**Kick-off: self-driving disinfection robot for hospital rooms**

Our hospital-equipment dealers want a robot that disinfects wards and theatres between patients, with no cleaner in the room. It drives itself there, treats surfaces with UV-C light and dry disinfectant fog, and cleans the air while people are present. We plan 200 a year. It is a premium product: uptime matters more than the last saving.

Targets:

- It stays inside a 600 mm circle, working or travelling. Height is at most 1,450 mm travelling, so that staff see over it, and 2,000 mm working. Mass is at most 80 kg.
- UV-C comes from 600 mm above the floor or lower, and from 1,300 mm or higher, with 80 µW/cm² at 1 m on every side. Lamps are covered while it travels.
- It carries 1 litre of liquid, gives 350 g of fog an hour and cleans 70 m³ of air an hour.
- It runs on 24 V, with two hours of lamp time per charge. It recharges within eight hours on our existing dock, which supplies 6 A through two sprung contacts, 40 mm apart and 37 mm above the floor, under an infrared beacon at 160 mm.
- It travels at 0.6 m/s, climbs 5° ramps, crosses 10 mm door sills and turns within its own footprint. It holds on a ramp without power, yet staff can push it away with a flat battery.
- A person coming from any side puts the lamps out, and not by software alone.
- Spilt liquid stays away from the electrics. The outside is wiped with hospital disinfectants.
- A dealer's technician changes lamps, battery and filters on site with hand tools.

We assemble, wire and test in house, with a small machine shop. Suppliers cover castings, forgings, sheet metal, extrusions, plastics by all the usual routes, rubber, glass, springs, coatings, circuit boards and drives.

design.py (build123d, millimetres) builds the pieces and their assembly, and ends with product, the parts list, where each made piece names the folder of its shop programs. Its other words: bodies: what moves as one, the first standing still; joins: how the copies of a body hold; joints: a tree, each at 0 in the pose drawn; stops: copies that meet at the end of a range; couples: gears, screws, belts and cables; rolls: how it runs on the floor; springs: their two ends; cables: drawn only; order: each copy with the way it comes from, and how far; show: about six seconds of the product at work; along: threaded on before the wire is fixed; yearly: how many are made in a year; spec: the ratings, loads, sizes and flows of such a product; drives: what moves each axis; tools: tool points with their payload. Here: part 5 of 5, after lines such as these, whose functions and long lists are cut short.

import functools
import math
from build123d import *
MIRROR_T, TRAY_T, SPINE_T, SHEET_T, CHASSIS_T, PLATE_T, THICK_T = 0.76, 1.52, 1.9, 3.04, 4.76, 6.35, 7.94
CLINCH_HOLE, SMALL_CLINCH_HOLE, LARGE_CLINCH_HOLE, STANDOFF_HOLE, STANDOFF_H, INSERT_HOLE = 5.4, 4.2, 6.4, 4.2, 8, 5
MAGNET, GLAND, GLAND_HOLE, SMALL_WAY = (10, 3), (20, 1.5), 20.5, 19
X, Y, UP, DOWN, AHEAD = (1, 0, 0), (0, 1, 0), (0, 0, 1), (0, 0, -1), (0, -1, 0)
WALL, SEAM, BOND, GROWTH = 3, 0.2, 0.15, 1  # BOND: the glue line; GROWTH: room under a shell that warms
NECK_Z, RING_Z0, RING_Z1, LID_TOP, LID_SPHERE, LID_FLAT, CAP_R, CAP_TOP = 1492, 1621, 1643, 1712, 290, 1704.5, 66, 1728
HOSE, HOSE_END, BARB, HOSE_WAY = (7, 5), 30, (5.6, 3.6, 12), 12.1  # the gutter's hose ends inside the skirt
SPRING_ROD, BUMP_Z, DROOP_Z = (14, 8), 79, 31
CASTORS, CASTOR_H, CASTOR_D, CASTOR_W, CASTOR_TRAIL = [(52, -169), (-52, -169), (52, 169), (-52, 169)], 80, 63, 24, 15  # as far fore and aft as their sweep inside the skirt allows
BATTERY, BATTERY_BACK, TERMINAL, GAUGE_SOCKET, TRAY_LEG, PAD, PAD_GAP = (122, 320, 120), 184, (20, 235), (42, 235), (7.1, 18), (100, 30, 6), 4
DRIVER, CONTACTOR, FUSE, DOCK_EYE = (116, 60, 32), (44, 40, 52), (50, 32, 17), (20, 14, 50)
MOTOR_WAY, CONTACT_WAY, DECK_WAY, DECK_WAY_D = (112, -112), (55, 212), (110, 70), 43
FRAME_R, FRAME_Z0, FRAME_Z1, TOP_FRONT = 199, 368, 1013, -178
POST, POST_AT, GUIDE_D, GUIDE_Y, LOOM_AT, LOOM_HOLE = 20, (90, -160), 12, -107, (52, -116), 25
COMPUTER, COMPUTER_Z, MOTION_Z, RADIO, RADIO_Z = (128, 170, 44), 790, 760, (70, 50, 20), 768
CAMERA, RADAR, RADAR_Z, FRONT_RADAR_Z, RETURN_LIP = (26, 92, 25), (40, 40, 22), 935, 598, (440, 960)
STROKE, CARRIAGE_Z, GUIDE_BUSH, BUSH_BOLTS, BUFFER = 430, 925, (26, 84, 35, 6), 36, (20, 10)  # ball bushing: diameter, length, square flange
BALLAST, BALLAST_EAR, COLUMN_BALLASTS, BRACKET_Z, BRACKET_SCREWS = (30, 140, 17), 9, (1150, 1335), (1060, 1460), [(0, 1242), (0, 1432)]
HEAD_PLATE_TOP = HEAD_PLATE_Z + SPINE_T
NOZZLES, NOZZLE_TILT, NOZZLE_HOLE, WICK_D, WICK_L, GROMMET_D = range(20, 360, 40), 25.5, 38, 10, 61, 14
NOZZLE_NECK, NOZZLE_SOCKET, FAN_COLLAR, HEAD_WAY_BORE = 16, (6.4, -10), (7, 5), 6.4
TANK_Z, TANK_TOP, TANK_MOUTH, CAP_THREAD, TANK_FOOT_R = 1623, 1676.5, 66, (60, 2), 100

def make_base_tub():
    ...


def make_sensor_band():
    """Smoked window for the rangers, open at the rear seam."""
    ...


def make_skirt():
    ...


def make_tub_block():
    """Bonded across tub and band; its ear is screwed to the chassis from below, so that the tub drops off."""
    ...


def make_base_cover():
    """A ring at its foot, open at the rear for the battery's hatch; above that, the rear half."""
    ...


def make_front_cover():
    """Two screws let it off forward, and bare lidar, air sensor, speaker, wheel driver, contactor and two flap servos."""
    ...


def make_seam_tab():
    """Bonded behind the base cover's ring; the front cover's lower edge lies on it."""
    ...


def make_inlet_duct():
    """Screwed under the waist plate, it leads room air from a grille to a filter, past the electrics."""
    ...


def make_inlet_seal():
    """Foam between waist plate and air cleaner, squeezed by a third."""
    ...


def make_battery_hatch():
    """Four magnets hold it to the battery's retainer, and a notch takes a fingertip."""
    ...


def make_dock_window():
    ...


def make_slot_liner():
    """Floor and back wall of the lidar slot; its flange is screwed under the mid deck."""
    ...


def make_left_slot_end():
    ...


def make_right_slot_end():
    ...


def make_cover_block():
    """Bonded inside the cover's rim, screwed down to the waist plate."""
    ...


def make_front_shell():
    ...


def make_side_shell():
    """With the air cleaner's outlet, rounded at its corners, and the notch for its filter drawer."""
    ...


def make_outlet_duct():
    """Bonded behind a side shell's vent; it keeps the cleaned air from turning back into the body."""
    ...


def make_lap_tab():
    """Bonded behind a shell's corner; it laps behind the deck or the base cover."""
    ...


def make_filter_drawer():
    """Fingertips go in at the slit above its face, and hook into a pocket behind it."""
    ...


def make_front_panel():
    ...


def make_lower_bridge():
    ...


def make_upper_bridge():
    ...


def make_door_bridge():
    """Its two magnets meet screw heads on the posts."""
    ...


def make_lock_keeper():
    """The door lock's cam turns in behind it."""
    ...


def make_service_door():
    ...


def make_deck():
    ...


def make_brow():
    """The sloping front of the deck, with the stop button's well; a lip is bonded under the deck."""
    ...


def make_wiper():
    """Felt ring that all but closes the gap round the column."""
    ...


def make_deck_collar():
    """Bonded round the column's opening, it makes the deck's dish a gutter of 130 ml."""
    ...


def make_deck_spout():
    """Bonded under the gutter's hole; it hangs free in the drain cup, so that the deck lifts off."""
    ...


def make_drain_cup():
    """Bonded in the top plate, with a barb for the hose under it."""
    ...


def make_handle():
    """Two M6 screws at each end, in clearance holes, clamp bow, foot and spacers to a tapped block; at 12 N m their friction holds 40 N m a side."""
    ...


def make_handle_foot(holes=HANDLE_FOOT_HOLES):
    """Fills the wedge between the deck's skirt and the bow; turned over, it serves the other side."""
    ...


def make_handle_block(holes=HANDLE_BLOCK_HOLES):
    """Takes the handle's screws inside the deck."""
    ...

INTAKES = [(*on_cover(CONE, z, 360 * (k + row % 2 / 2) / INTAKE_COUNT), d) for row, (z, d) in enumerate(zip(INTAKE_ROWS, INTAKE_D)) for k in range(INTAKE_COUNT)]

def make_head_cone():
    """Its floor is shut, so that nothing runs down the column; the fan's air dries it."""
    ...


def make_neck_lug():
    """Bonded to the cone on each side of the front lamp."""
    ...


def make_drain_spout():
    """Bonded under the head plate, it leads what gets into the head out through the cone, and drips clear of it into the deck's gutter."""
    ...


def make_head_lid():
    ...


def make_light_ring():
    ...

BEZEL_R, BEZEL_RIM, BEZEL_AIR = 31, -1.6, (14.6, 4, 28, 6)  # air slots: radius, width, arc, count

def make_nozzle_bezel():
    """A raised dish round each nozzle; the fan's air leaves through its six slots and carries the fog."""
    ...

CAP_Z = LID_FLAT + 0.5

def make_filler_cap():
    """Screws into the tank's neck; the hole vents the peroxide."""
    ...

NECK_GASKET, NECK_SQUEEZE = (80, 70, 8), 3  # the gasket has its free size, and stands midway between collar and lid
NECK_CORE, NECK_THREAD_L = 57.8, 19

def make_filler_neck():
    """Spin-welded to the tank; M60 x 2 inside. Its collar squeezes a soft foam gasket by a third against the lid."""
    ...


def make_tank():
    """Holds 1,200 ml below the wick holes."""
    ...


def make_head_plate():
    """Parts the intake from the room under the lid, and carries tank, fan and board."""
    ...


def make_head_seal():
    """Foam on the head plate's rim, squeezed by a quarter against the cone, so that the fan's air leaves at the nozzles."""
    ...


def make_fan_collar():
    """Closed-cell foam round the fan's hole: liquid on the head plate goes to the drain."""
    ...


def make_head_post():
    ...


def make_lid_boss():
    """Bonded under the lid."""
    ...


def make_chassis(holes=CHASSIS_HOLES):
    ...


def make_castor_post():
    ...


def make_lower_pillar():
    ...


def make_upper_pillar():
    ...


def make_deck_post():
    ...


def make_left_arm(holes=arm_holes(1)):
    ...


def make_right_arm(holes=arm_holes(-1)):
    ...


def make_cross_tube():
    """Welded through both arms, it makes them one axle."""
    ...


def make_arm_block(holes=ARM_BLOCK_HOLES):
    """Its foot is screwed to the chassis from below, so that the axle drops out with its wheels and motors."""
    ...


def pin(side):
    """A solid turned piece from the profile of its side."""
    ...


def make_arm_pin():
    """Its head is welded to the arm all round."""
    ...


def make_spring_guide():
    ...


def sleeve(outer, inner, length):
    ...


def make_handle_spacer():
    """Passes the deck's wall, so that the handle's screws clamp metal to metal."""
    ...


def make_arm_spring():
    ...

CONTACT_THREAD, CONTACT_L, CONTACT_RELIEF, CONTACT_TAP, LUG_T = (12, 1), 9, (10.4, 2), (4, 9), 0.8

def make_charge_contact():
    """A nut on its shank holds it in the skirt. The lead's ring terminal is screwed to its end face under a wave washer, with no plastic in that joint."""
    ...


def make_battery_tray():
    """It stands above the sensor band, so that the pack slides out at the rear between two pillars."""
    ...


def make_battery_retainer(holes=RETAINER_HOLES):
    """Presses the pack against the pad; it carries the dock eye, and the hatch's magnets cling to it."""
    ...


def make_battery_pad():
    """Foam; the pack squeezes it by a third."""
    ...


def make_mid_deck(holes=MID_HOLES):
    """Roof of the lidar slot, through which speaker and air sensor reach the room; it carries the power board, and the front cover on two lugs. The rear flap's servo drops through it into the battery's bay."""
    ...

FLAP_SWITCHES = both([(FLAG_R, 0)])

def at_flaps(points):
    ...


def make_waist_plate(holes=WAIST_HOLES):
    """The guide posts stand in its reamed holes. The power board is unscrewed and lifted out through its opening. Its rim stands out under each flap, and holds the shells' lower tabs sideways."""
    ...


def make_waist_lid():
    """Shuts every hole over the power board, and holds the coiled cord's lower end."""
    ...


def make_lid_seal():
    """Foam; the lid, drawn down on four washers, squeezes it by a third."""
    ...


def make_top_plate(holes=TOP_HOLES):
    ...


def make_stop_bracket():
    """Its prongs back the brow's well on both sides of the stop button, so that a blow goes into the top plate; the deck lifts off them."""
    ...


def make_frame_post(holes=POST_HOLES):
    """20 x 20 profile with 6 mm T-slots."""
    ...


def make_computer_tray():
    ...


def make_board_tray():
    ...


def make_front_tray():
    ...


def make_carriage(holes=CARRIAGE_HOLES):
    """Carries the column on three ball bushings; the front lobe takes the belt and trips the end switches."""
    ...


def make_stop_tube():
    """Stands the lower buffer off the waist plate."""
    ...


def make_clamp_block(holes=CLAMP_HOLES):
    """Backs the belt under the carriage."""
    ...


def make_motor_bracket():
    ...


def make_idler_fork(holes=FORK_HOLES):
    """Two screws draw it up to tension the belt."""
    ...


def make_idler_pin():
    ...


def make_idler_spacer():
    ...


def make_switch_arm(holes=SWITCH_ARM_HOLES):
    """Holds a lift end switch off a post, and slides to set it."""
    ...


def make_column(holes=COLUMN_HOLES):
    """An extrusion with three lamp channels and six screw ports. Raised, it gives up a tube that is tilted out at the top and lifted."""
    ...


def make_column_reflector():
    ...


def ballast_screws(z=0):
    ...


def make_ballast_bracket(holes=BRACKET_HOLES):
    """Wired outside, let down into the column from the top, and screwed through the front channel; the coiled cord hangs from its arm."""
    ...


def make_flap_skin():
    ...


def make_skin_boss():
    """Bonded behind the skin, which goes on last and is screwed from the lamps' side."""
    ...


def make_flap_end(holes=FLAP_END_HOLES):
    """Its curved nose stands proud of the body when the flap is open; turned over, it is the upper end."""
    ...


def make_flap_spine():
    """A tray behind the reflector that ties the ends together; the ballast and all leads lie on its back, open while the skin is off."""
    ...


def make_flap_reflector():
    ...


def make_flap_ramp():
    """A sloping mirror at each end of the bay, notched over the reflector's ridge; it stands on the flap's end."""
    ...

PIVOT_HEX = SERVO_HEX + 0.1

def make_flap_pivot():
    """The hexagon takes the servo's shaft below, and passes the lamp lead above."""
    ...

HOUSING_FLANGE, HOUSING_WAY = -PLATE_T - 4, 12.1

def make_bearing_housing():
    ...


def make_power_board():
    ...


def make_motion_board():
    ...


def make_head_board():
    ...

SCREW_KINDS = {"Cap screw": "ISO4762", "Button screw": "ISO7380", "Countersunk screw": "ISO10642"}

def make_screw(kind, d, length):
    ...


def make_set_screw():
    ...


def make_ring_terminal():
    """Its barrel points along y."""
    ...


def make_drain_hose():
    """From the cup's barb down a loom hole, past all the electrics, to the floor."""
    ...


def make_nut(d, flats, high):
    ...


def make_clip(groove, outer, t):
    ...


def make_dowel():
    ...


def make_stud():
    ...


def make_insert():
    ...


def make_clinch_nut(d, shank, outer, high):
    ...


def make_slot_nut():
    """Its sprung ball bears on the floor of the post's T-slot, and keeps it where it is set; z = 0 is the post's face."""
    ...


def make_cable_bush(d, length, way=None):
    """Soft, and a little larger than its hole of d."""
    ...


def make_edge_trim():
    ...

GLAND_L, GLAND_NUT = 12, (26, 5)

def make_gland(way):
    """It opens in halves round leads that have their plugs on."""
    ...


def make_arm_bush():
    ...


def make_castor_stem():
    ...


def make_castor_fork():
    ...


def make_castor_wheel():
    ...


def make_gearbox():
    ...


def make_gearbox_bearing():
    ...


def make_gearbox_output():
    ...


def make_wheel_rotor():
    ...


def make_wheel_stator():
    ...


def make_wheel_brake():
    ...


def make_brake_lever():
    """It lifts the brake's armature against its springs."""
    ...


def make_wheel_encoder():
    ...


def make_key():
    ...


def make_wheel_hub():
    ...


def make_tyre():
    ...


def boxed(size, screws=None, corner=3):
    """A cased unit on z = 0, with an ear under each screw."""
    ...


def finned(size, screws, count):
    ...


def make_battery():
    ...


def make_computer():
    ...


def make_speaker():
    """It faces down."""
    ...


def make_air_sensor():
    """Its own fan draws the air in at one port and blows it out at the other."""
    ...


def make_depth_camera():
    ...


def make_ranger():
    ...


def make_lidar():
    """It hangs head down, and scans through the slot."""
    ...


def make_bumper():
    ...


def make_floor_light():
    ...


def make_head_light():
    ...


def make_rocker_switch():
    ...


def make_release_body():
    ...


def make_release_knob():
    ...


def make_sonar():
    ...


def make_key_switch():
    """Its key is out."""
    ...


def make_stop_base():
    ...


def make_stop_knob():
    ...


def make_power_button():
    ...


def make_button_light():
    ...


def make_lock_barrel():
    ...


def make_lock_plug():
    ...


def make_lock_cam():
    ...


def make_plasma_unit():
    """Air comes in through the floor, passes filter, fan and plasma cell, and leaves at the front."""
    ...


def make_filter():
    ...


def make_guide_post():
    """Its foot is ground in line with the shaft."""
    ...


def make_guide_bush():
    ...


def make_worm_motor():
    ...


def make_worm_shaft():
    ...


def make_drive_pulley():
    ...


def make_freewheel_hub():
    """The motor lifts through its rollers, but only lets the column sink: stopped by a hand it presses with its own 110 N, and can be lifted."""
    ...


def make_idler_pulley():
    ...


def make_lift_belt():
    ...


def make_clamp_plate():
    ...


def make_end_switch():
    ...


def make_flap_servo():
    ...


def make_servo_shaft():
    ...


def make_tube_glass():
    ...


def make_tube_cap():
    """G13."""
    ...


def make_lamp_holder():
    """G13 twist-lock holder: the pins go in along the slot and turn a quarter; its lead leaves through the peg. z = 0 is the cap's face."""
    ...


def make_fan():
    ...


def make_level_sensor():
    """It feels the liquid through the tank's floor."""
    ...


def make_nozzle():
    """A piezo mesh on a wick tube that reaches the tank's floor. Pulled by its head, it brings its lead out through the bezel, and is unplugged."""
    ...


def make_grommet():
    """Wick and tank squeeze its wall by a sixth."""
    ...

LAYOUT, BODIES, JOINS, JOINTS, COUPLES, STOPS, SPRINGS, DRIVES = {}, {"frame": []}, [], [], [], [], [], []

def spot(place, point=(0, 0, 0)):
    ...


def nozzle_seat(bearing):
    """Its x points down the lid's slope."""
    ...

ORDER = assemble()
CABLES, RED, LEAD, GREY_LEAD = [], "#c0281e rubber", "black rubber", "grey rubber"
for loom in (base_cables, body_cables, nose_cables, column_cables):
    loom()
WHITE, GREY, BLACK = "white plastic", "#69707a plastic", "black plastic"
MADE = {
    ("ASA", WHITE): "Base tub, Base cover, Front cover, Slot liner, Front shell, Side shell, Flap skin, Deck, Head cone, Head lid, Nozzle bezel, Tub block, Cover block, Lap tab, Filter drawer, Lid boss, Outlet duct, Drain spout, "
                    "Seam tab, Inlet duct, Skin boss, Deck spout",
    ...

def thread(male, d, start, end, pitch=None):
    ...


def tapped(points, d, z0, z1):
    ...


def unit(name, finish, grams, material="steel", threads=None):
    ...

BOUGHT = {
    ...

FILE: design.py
    "Nozzle": unit("ultrasonic mesh atomiser 20 mm, 113 kHz 2 W, with wick and socket", "grey plastic", 6, "PP"),
    "Level sensor": unit("self-adhesive capacitive level sensor 5 V", BLACK, 9, "ABS"),
    "Grommet": unit("FKM grommet 10 x 14", "black rubber", 1, "rubber FKM"),
    "Neck gasket": unit("soft closed-cell silicone foam gasket 70 x 80 x 8", BLACK, 2, "foam"),
    "Tank foot": unit("self-adhesive silicone buffer 20 x 15", "grey plastic", 5, "silicone"),
    "Slot nut": unit("T-slot nut M4 with spring ball, slot 6", "zinc steel", 2, threads=tapped([(0, 0)], 4, -0.5, -3.8)),
    **{name: {"bought": size} for name, size in {
        "Stud": "ROD M8x30", "Dowel": "ISO2338 6x16", "Set screw": "ISO4026 M4x6", "Nut M5": "ISO4032 M5", "Switch nut": "ISO4035 M8x1", "Washer M8": "ISO7089 M8", "Wave washer": "DIN137 M4", "Clip 6": "DIN6799 6", "Clip 9": "DIN6799 9",
        "Insert M4": "INSERT M4x6", "Clinch nut": "CLINCH M4", "Clinch nut M3": "CLINCH M3", "Clinch nut M5": "CLINCH M5", "Tray leg": "STANDOFF M4x18", "Standoff": "STANDOFF M3x8", "Magnet": "MAGNET 10x3",
        "Bearing 6902 outer": "BEARING 6902", "Bearing 6902 inner": "BEARING 6902", "Bearing 688 outer": "BEARING 688", "Bearing 688 inner": "BEARING 688"}.items()},
    **{name: {"bought": f"{SCREW_KINDS[name.rpartition(' ')[0]]} {name.rpartition(' ')[2]}"} for name in LAYOUT if name.rpartition(" ")[0] in SCREW_KINDS},
}
PIECES = {**{name: {"folder": name.lower().replace(" ", "_"), "material": material, "finish": finish} for (material, finish), names in MADE.items() for name in names.split(", ")}, **BOUGHT}
PIECES["Waist plate"]["threads"] = [thread(False, 8, (*p, FRAME_Z0), (*p, FRAME_Z0 - PLATE_T), 1) for p in at_flaps(FLAP_SWITCHES)]
PIECES["Charge contact"]["threads"] = [thread(True, CONTACT_THREAD[0], (0, 0, -CONTACT_L), (0, 0, -CONTACT_RELIEF[1]), CONTACT_THREAD[1])]
PIECES["Filler cap"]["threads"] = [thread(True, CAP_THREAD[0], (0, 0, CAP_Z - 16), (0, 0, CAP_Z - 4), CAP_THREAD[1])]
PIECES["Filler neck"]["threads"] = [thread(False, CAP_THREAD[0], (0, 0, CAP_Z), (0, 0, CAP_Z - NECK_THREAD_L), CAP_THREAD[1])]


def placed(piece, shape):
    return [place * shape for place in LAYOUT[piece]]


if __name__ == "__main__":
    assembly = Compound(children=[
        *placed("Chassis", make_chassis()),  # Chassis
        *placed("Battery tray", make_battery_tray()),  # Battery tray
        *placed("Battery pad", make_battery_pad()),  # Battery pad
        *placed("Lower pillar", make_lower_pillar()),  # Lower pillar
        *placed("Castor post", make_castor_post()),  # Castor post
        *placed("Left arm", make_left_arm()),  # Left arm
        *placed("Arm block", make_arm_block()),  # Arm block
        *placed("Arm pin", make_arm_pin()),  # Arm pin
        *placed("Spring guide", make_spring_guide()),  # Spring guide
        *placed("Arm spring", make_arm_spring()),  # Arm spring
        *placed("Right arm", make_right_arm()),  # Right arm
        *placed("Cross tube", make_cross_tube()),  # Cross tube
        *placed("Base tub", make_base_tub()),  # Base tub
        *placed("Sensor band", make_sensor_band()),  # Sensor band
        *placed("Skirt", make_skirt()),  # Skirt
        *placed("Tub block", make_tub_block()),  # Tub block
        *placed("Charge contact", make_charge_contact()),  # Charge contact
        *placed("Mid deck", make_mid_deck()),  # Mid deck
        *placed("Power board", make_power_board()),  # Power board
        *placed("Slot liner", make_slot_liner()),  # Slot liner
        *placed("Upper pillar", make_upper_pillar()),  # Upper pillar
        *placed("Waist plate", make_waist_plate()),  # Waist plate
        *placed("Waist lid", make_waist_lid()),  # Waist lid
        *placed("Lid seal", make_lid_seal()),  # Lid seal
        *placed("Inlet duct", make_inlet_duct()),  # Inlet duct
        *placed("Inlet seal", make_inlet_seal()),  # Inlet seal
        *placed("Bearing housing", make_bearing_housing()),  # Bearing housing
        *placed("Motor bracket", make_motor_bracket()),  # Motor bracket
        *placed("Frame post", make_frame_post()),  # Frame post
        *placed("Switch arm", make_switch_arm()),  # Switch arm
        *placed("Base cover", make_base_cover()),  # Base cover
        *placed("Cover block", make_cover_block()),  # Cover block
        *placed("Seam tab", make_seam_tab()),  # Seam tab
        *placed("Front cover", make_front_cover()),  # Front cover
        *placed("Left slot end", make_left_slot_end()),  # Left slot end
        *placed("Right slot end", make_right_slot_end()),  # Right slot end
        *placed("Carriage", make_carriage()),  # Carriage
        *placed("Clamp block", make_clamp_block()),  # Clamp block
        *placed("Ballast bracket", make_ballast_bracket()),  # Ballast bracket
        *placed("Column", make_column()),  # Column
        *placed("Column reflector", make_column_reflector()),  # Column reflector
        *placed("Stop tube", make_stop_tube()),  # Stop tube
        *placed("Flap spine", make_flap_spine()),  # Flap spine
        *placed("Flap skin", make_flap_skin()),  # Flap skin
        *placed("Skin boss", make_skin_boss()),  # Skin boss
        *placed("Flap end", make_flap_end()),  # Flap end
        *placed("Flap pivot", make_flap_pivot()),  # Flap pivot
        *placed("Flap reflector", make_flap_reflector()),  # Flap reflector
        *placed("Flap ramp", make_flap_ramp()),  # Flap ramp
        *placed("Top plate", make_top_plate()),  # Top plate
        *placed("Stop bracket", make_stop_bracket()),  # Stop bracket
        *placed("Deck post", make_deck_post()),  # Deck post
        *placed("Handle block", make_handle_block()),  # Handle block
        *placed("Idler fork", make_idler_fork()),  # Idler fork
        *placed("Idler spacer", make_idler_spacer()),  # Idler spacer
        *placed("Idler pin", make_idler_pin()),  # Idler pin
        *placed("Computer tray", make_computer_tray()),  # Computer tray
        *placed("Board tray", make_board_tray()),  # Board tray
        *placed("Motion board", make_motion_board()),  # Motion board
        *placed("Front tray", make_front_tray()),  # Front tray
        *placed("Front shell", make_front_shell()),  # Front shell
        *placed("Lap tab", make_lap_tab()),  # Lap tab
        *placed("Side shell", make_side_shell()),  # Side shell
        *placed("Outlet duct", make_outlet_duct()),  # Outlet duct
        *placed("Filter drawer", make_filter_drawer()),  # Filter drawer
        *placed("Service door", make_service_door()),  # Service door
        *placed("Front panel", make_front_panel()),  # Front panel
        *placed("Door bridge", make_door_bridge()),  # Door bridge
        *placed("Lower bridge", make_lower_bridge()),  # Lower bridge
        *placed("Upper bridge", make_upper_bridge()),  # Upper bridge
        *placed("Lock keeper", make_lock_keeper()),  # Lock keeper
        *placed("Deck", make_deck()),  # Deck
        *placed("Brow", make_brow()),  # Brow
        *placed("Wiper", make_wiper()),  # Wiper
        *placed("Deck collar", make_deck_collar()),  # Deck collar
        *placed("Deck spout", make_deck_spout()),  # Deck spout
        *placed("Drain cup", make_drain_cup()),  # Drain cup
        *placed("Handle spacer", make_handle_spacer()),  # Handle spacer
        *placed("Handle foot", make_handle_foot()),  # Handle foot
        *placed("Handle", make_handle()),  # Handle
        *placed("Head plate", make_head_plate()),  # Head plate
        *placed("Tank", make_tank()),  # Tank
        *placed("Head lid", make_head_lid()),  # Head lid
        *placed("Filler neck", make_filler_neck()),  # Filler neck
        *placed("Light ring", make_light_ring()),  # Light ring
        *placed("Nozzle bezel", make_nozzle_bezel()),  # Nozzle bezel
        *placed("Lid boss", make_lid_boss()),  # Lid boss
        *placed("Head seal", make_head_seal()),  # Head seal
        *placed("Fan collar", make_fan_collar()),  # Fan collar
        *placed("Drain spout", make_drain_spout()),  # Drain spout
        *placed("Head board", make_head_board()),  # Head board
        *placed("Head post", make_head_post()),  # Head post
        *placed("Head cone", make_head_cone()),  # Head cone
        *placed("Neck lug", make_neck_lug()),  # Neck lug
        *placed("Filler cap", make_filler_cap()),  # Filler cap
        *placed("Battery retainer", make_battery_retainer()),  # Battery retainer
        *placed("Battery hatch", make_battery_hatch()),  # Battery hatch
        *placed("Dock window", make_dock_window()),  # Dock window
        *placed("Cable bush", make_cable_bush(LOOM_HOLE, 8)),  # Cable bush
        *placed("Castor stem", make_castor_stem()),  # Castor stem
        *placed("Castor fork", make_castor_fork()),  # Castor fork
        *placed("Castor wheel", make_castor_wheel()),  # Castor wheel
        *placed("Gearbox", make_gearbox()),  # Gearbox
        *placed("Wheel stator", make_wheel_stator()),  # Wheel stator
        *placed("Wheel brake", make_wheel_brake()),  # Wheel brake
        *placed("Brake lever", make_brake_lever()),  # Brake lever
        *placed("Wheel encoder", make_wheel_encoder()),  # Wheel encoder
        *placed("Gearbox bearing", make_gearbox_bearing()),  # Gearbox bearing
        *placed("Wheel rotor", make_wheel_rotor()),  # Wheel rotor
        *placed("Gearbox output", make_gearbox_output()),  # Gearbox output
        *placed("Arm bush", make_arm_bush()),  # Arm bush
        *placed("Key", make_key()),  # Key
        *placed("Wheel hub", make_wheel_hub()),  # Wheel hub
        *placed("Tyre", make_tyre()),  # Tyre
        *placed("Wheel washer", sleeve(20, 5.3, 3)),  # Wheel washer
        *placed("Arm buffer", sleeve(16, SPRING_ROD[1] - 0.2, 6)),  # Arm buffer
        *placed("Floor light", make_floor_light()),  # Floor light
        *placed("Bumper", make_bumper()),  # Bumper
        *placed("Contact washer", sleeve(12, 4.3, 1)),  # Contact washer
        *placed("Ring terminal", make_ring_terminal()),  # Ring terminal
        *placed("Wave washer", sleeve(9, 4.3, 0.5)),  # Wave washer
        *placed("Wheel driver", finned(DRIVER, None, 11)),  # Wheel driver
        *placed("Contactor", boxed(CONTACTOR)),  # Contactor
        *placed("Main fuse", boxed(FUSE)),  # Main fuse
        *placed("Ranger", make_ranger()),  # Ranger
        *placed("Large cable bush", make_cable_bush(DECK_WAY_D, 9)),  # Large cable bush
        *placed("Lidar", make_lidar()),  # Lidar
        *placed("Gland", make_gland(10.4)),  # Gland
        *placed("Head gland", make_gland(5.2)),  # Head gland
        *placed("Gland nut", make_nut(GLAND[0], *GLAND_NUT)),  # Gland nut
        *placed("Flap servo", make_flap_servo()),  # Flap servo
        *placed("Servo shaft", make_servo_shaft()),  # Servo shaft
        *placed("End switch", make_end_switch()),  # End switch
        *placed("Lift motor", make_worm_motor()),  # Lift motor
        *placed("Lift motor shaft", make_worm_shaft()),  # Lift motor shaft
        *placed("Drive pulley", make_drive_pulley()),  # Drive pulley
        *placed("Freewheel hub", make_freewheel_hub()),  # Freewheel hub
        *placed("Slot nut", make_slot_nut()),  # Slot nut
        *placed("Guide post", make_guide_post()),  # Guide post
        *placed("Rocker switch", make_rocker_switch()),  # Rocker switch
        *placed("Release body", make_release_body()),  # Release body
        *placed("Release knob", make_release_knob()),  # Release knob
        *placed("Panel nut", make_nut(22, 25, 3)),  # Panel nut
        *placed("Sonar", make_sonar()),  # Sonar
        *placed("Lock nut", make_nut(12, 15, 3)),  # Lock nut
        *placed("Guide bush", make_guide_bush()),  # Guide bush
        *placed("Ballast", boxed(BALLAST, ballast_screws())),  # Ballast
        *placed("Lamp holder", make_lamp_holder()),  # Lamp holder
        *placed("Tube cap", make_tube_cap()),  # Tube cap
        *placed("UV tube", make_tube_glass()),  # UV tube
        *placed("Lift buffer", sleeve(BUFFER[0], GUIDE_D - 0.3, BUFFER[1])),  # Lift buffer
        *placed("Small cable bush", make_cable_bush(SMALL_WAY, 4)),  # Small cable bush
        *placed("Pivot sleeve", make_cable_bush(PIVOT_HEX, 32)),  # Pivot sleeve
        *placed("Idler pulley", make_idler_pulley()),  # Idler pulley
        *placed("Housing bush", make_cable_bush(HOUSING_WAY, 5)),  # Housing bush
        *placed("Lift belt", make_lift_belt()),  # Lift belt
        *placed("Clamp plate", make_clamp_plate()),  # Clamp plate
        *placed("Edge trim", make_edge_trim()),  # Edge trim
        *placed("Drain hose", make_drain_hose()),  # Drain hose
        *placed("Hose clip", sleeve(HOSE[0] + 3, HOSE[0] - 0.1, 5)),  # Hose clip
        *placed("Key switch", make_key_switch()),  # Key switch
        *placed("Computer", make_computer()),  # Computer
        *placed("Plasma unit", make_plasma_unit()),  # Plasma unit
        *placed("Radio", boxed(RADIO)),  # Radio
        *placed("Radar", boxed(RADAR)),  # Radar
        *placed("Speaker", make_speaker()),  # Speaker
        *placed("Depth camera", make_depth_camera()),  # Depth camera
        *placed("Air sensor", make_air_sensor()),  # Air sensor
        *placed("Filter", make_filter()),  # Filter
        *placed("Power button", make_power_button()),  # Power button
        *placed("Button light", make_button_light()),  # Button light
        *placed("Lock barrel", make_lock_barrel()),  # Lock barrel
        *placed("Lock plug", make_lock_plug()),  # Lock plug
        *placed("Lock cam", make_lock_cam()),  # Lock cam
        *placed("Stop button", make_stop_base()),  # Stop button
        *placed("Stop knob", make_stop_knob()),  # Stop knob
        *placed("Grommet", make_grommet()),  # Grommet
        *placed("Neck gasket", sleeve(*NECK_GASKET)),  # Neck gasket
        *placed("Head bush", make_cable_bush(SMALL_WAY, 4, HEAD_WAY_BORE)),  # Head bush
        *placed("Head light", make_head_light()),  # Head light
        *placed("Fan", make_fan()),  # Fan
        *placed("Tank foot", pin([(10, 0), (8, TANK_Z - HEAD_PLATE_TOP)])),  # Tank foot
        *placed("Level sensor", make_level_sensor()),  # Level sensor
        *placed("Nozzle", make_nozzle()),  # Nozzle
        *placed("Dock eye", boxed(DOCK_EYE)),  # Dock eye
        *placed("Battery", make_battery()),  # Battery
        *placed("Tray leg", sleeve(TRAY_LEG[0], 4, TRAY_LEG[1])),  # Tray leg
        *placed("Clinch nut M5", make_clinch_nut(5, LARGE_CLINCH_HOLE, 8.7, 2)),  # Clinch nut M5
        *placed("Clip 9", make_clip(9, 18.5, 1.1)),  # Clip 9
        *placed("Washer M8", sleeve(16, 8.4, 1.6)),  # Washer M8
        *placed("Clip 6", make_clip(6, 12, 0.7)),  # Clip 6
        *placed("Insert M4", make_insert()),  # Insert M4
        *placed("Standoff", sleeve(STANDOFF_HOLE, 3, STANDOFF_H)),  # Standoff
        *placed("Stud", make_stud()),  # Stud
        *placed("Switch nut", make_nut(8, 13, 4)),  # Switch nut
        *placed("Clinch nut", make_clinch_nut(4, CLINCH_HOLE, 7.9, 2)),  # Clinch nut
        *placed("Clinch nut M3", make_clinch_nut(3, SMALL_CLINCH_HOLE, 6.3, 1.5)),  # Clinch nut M3
        *placed("Dowel", make_dowel()),  # Dowel
        *placed("Bearing 6902 outer", sleeve(28, 19.3, 7)),  # Bearing 6902 outer
        *placed("Bearing 6902 inner", sleeve(19.2, 15, 7)),  # Bearing 6902 inner
        *placed("Bearing 688 outer", sleeve(16, 10.7, 5)),  # Bearing 688 outer
        *placed("Bearing 688 inner", sleeve(10.6, 8, 5)),  # Bearing 688 inner
        *placed("Nut M5", make_nut(5, 8, 4.7)),  # Nut M5
        *placed("Magnet", pin([(MAGNET[0] / 2, 0), (MAGNET[0] / 2, MAGNET[1])])),  # Magnet
        *placed("Button screw M3x4", make_screw("ISO7380", 3, 4)),  # Button screw M3x4
        *placed("Button screw M3x6", make_screw("ISO7380", 3, 6)),  # Button screw M3x6
        *placed("Button screw M3x8", make_screw("ISO7380", 3, 8)),  # Button screw M3x8
        *placed("Button screw M4x10", make_screw("ISO7380", 4, 10)),  # Button screw M4x10
        *placed("Button screw M4x12", make_screw("ISO7380", 4, 12)),  # Button screw M4x12
        *placed("Button screw M4x16", make_screw("ISO7380", 4, 16)),  # Button screw M4x16
        *placed("Button screw M4x6", make_screw("ISO7380", 4, 6)),  # Button screw M4x6
        *placed("Button screw M4x8", make_screw("ISO7380", 4, 8)),  # Button screw M4x8
        *placed("Button screw M5x10", make_screw("ISO7380", 5, 10)),  # Button screw M5x10
        *placed("Button screw M5x12", make_screw("ISO7380", 5, 12)),  # Button screw M5x12
        *placed("Button screw M5x16", make_screw("ISO7380", 5, 16)),  # Button screw M5x16
        *placed("Button screw M8x20", make_screw("ISO7380", 8, 20)),  # Button screw M8x20
        *placed("Cap screw M10x20", make_screw("ISO4762", 10, 20)),  # Cap screw M10x20
        *placed("Cap screw M3x8", make_screw("ISO4762", 3, 8)),  # Cap screw M3x8
        *placed("Cap screw M4x10", make_screw("ISO4762", 4, 10)),  # Cap screw M4x10
        *placed("Cap screw M4x12", make_screw("ISO4762", 4, 12)),  # Cap screw M4x12
        *placed("Cap screw M4x16", make_screw("ISO4762", 4, 16)),  # Cap screw M4x16
        *placed("Cap screw M4x30", make_screw("ISO4762", 4, 30)),  # Cap screw M4x30
        *placed("Cap screw M4x40", make_screw("ISO4762", 4, 40)),  # Cap screw M4x40
        *placed("Cap screw M5x16", make_screw("ISO4762", 5, 16)),  # Cap screw M5x16
        *placed("Cap screw M5x20", make_screw("ISO4762", 5, 20)),  # Cap screw M5x20
        *placed("Cap screw M5x25", make_screw("ISO4762", 5, 25)),  # Cap screw M5x25
        *placed("Cap screw M6x16", make_screw("ISO4762", 6, 16)),  # Cap screw M6x16
        *placed("Countersunk screw M3x8", make_screw("ISO10642", 3, 8)),  # Countersunk screw M3x8
        *placed("Countersunk screw M4x12", make_screw("ISO10642", 4, 12)),  # Countersunk screw M4x12
        *placed("Countersunk screw M5x16", make_screw("ISO10642", 5, 16)),  # Countersunk screw M5x16
        *placed("Countersunk screw M6x50", make_screw("ISO10642", 6, 50)),  # Countersunk screw M6x50
        *placed("Set screw", make_set_screw()),  # Set screw
    ])

product = {
    "name": "UV and dry-fog disinfection robot",
    "yearly": 200,
    "pieces": PIECES,
    "bodies": BODIES,
    "joins": JOINS,
    "joints": JOINTS,
    "stops": STOPS,
    "couples": COUPLES,
    "springs": SPRINGS,
    "drives": DRIVES,
    "tools": [{"on": "Tank-1", "at": [0, 0, TANK_Z + 15], "payload_kg": 1}],
    "rolls": {"along": AHEAD, "wheels": [["left wheel", "Tyre-1"], ["right wheel", "Tyre-2"], *[[f"castor {k} wheel", f"Castor wheel-{k}"] for k in range(1, len(CASTORS) + 1)]]},
    # Rails. Battery, 25.6 V 40 Ah, through a 40 A fuse to the contactor and a 15 A fuse to the power board; the dock charges it at 6 A through two diodes on that board.
    #   Drive rail, 24 V 35 A, behind the contactor: wheel driver (2 x 15 A peak), and through a 20 A fuse the motion board (14 A).
    #   Lamp rail, 24 V 11.5 A, behind two relays in series on the motion board. Their coils are fed through the contacts of the three radars in series, which are closed only while each has power and sees nobody.
    #     A second contact of each relay, also in series with the coils, keeps them open once they drop, until a start pulse through a capacitor bridges both contacts: staff restart the run by radio from outside the room.
    #     Whenever they drop, the controller reads the volts between and behind them, and lights nothing again if one has stuck. A shunt in each of the four lamp returns shows a dead tube, ballast or fuse, and the run is reported as failed.
    #   Fog rail, 24 V 1 A, for atomisers and fan: from the lamp rail, so that the fog stops with the lamps when somebody comes in.
    #     Only for hypochlorous fog among people, the key switch behind the locked door feeds it past the radars; the controller reads the key, and then refuses the peroxide mode.
    #   Logic rails, from the power board behind the main switch: 5 V 1 A (its controller, rangers, sonars, dock eye), 12 V 3 A (computer, radio), 12 V 1 A (lidar, floor light).
    # Plugs at the power board: battery XT30, dock two-way VH, main switch three-way VH, computer four-way VH (these two wired on their outer ways), stop button four-way PH; the rest are XH.
    # Power button and its blue and green ring: the power board's controller. It switches both 12 V rails and the contactor, after the computer has shut down, and reads the pack's gauge and the volts of pack and dock.
    # Wheel motors, brakes and encoders: the wheel driver, three cables a side through the chassis. The release knob lifts both brakes without power, and its switch disables the driver.
    # Lift motor and its Hall encoder: the motion board's fused H-bridge, 3.6 A peak; its two end switches have a lead each.
    # Flap servos: one bus cable from the motion board, 1.5 A; each servo reads its flap's two switches.
    # Flap ballasts, 2.3 A each: switched on the motion board, through the hollow upper pivots, by leads whose keyed plug housings are snapped on once they are through. Plasma units, 1 A each: likewise switched.
    # Column ballasts, 3.4 A, and head board, 1.3 A: the coiled cord. Nine atomisers, fan, light ring and level sensor: the head board.
    # Floor light and light ring: plus, ground and a 5 V data lead each, from the power board and the head board; their drivers are on the strips.
    # Camera, air sensor, speaker, lidar data and radio: the computer. Both bumpers: the power board, whose window comparators halt the wheel driver for a pressed edge, a broken lead or a missing plug.
    # The RS-485 bus is terminated on power and motion board, and biased to 0.29 V on the power board; each transmitter is held off while its controller is in reset.
    # The radars look through the covers at 0, 120 and 240 degrees, 150 degrees each. Lamps, lift and flaps work only at a standstill; they and the peroxide fog, only while the radars see nobody.
    # Within 0.5 m of anything that lidar or rangers see it slows to 0.15 m/s. Within 0.15 m, and always astern, it creeps at 0.04 m/s: 2.5 mm to trip, 2 mm in 50 ms and 0.5 mm of braking lie within the 6 mm that a bumper gives.
    # The driver speeds it up at 0.5 m/s2; the full torque is for sills.
    # Stop button: one channel feeds the contactor's coil, so it cuts wheels, lift, flaps, lamps and fog, and the brakes close; the other disables the wheel driver.
    "cables": CABLES,
    "order": ORDER,
    "show": [
        {"move": {"lift": -STROKE, "flap 1": 180, "flap 2": 180, "flap 3": 180}, "seconds": 1.5},
        {"move": {"roll": 500}, "seconds": 1.5},
        {"move": {"lift": 0, "flap 1": 0, "flap 2": 0, "flap 3": 0}, "seconds": 2},
        {"light": True, "seconds": 1.5},
    ],
    "spec": {"grams": 70000, "size": [None, None, CAP_TOP], "volts": 24,
             "flows": [{"of": "air", "in": [round(v, 1) for v in INTAKES[0][0] - INTAKES[0][1] * 2 * WALL], "out": spot(nozzle_seat(NOZZLES[0]), (0, -BEZEL_AIR[0], 1))}]},
}
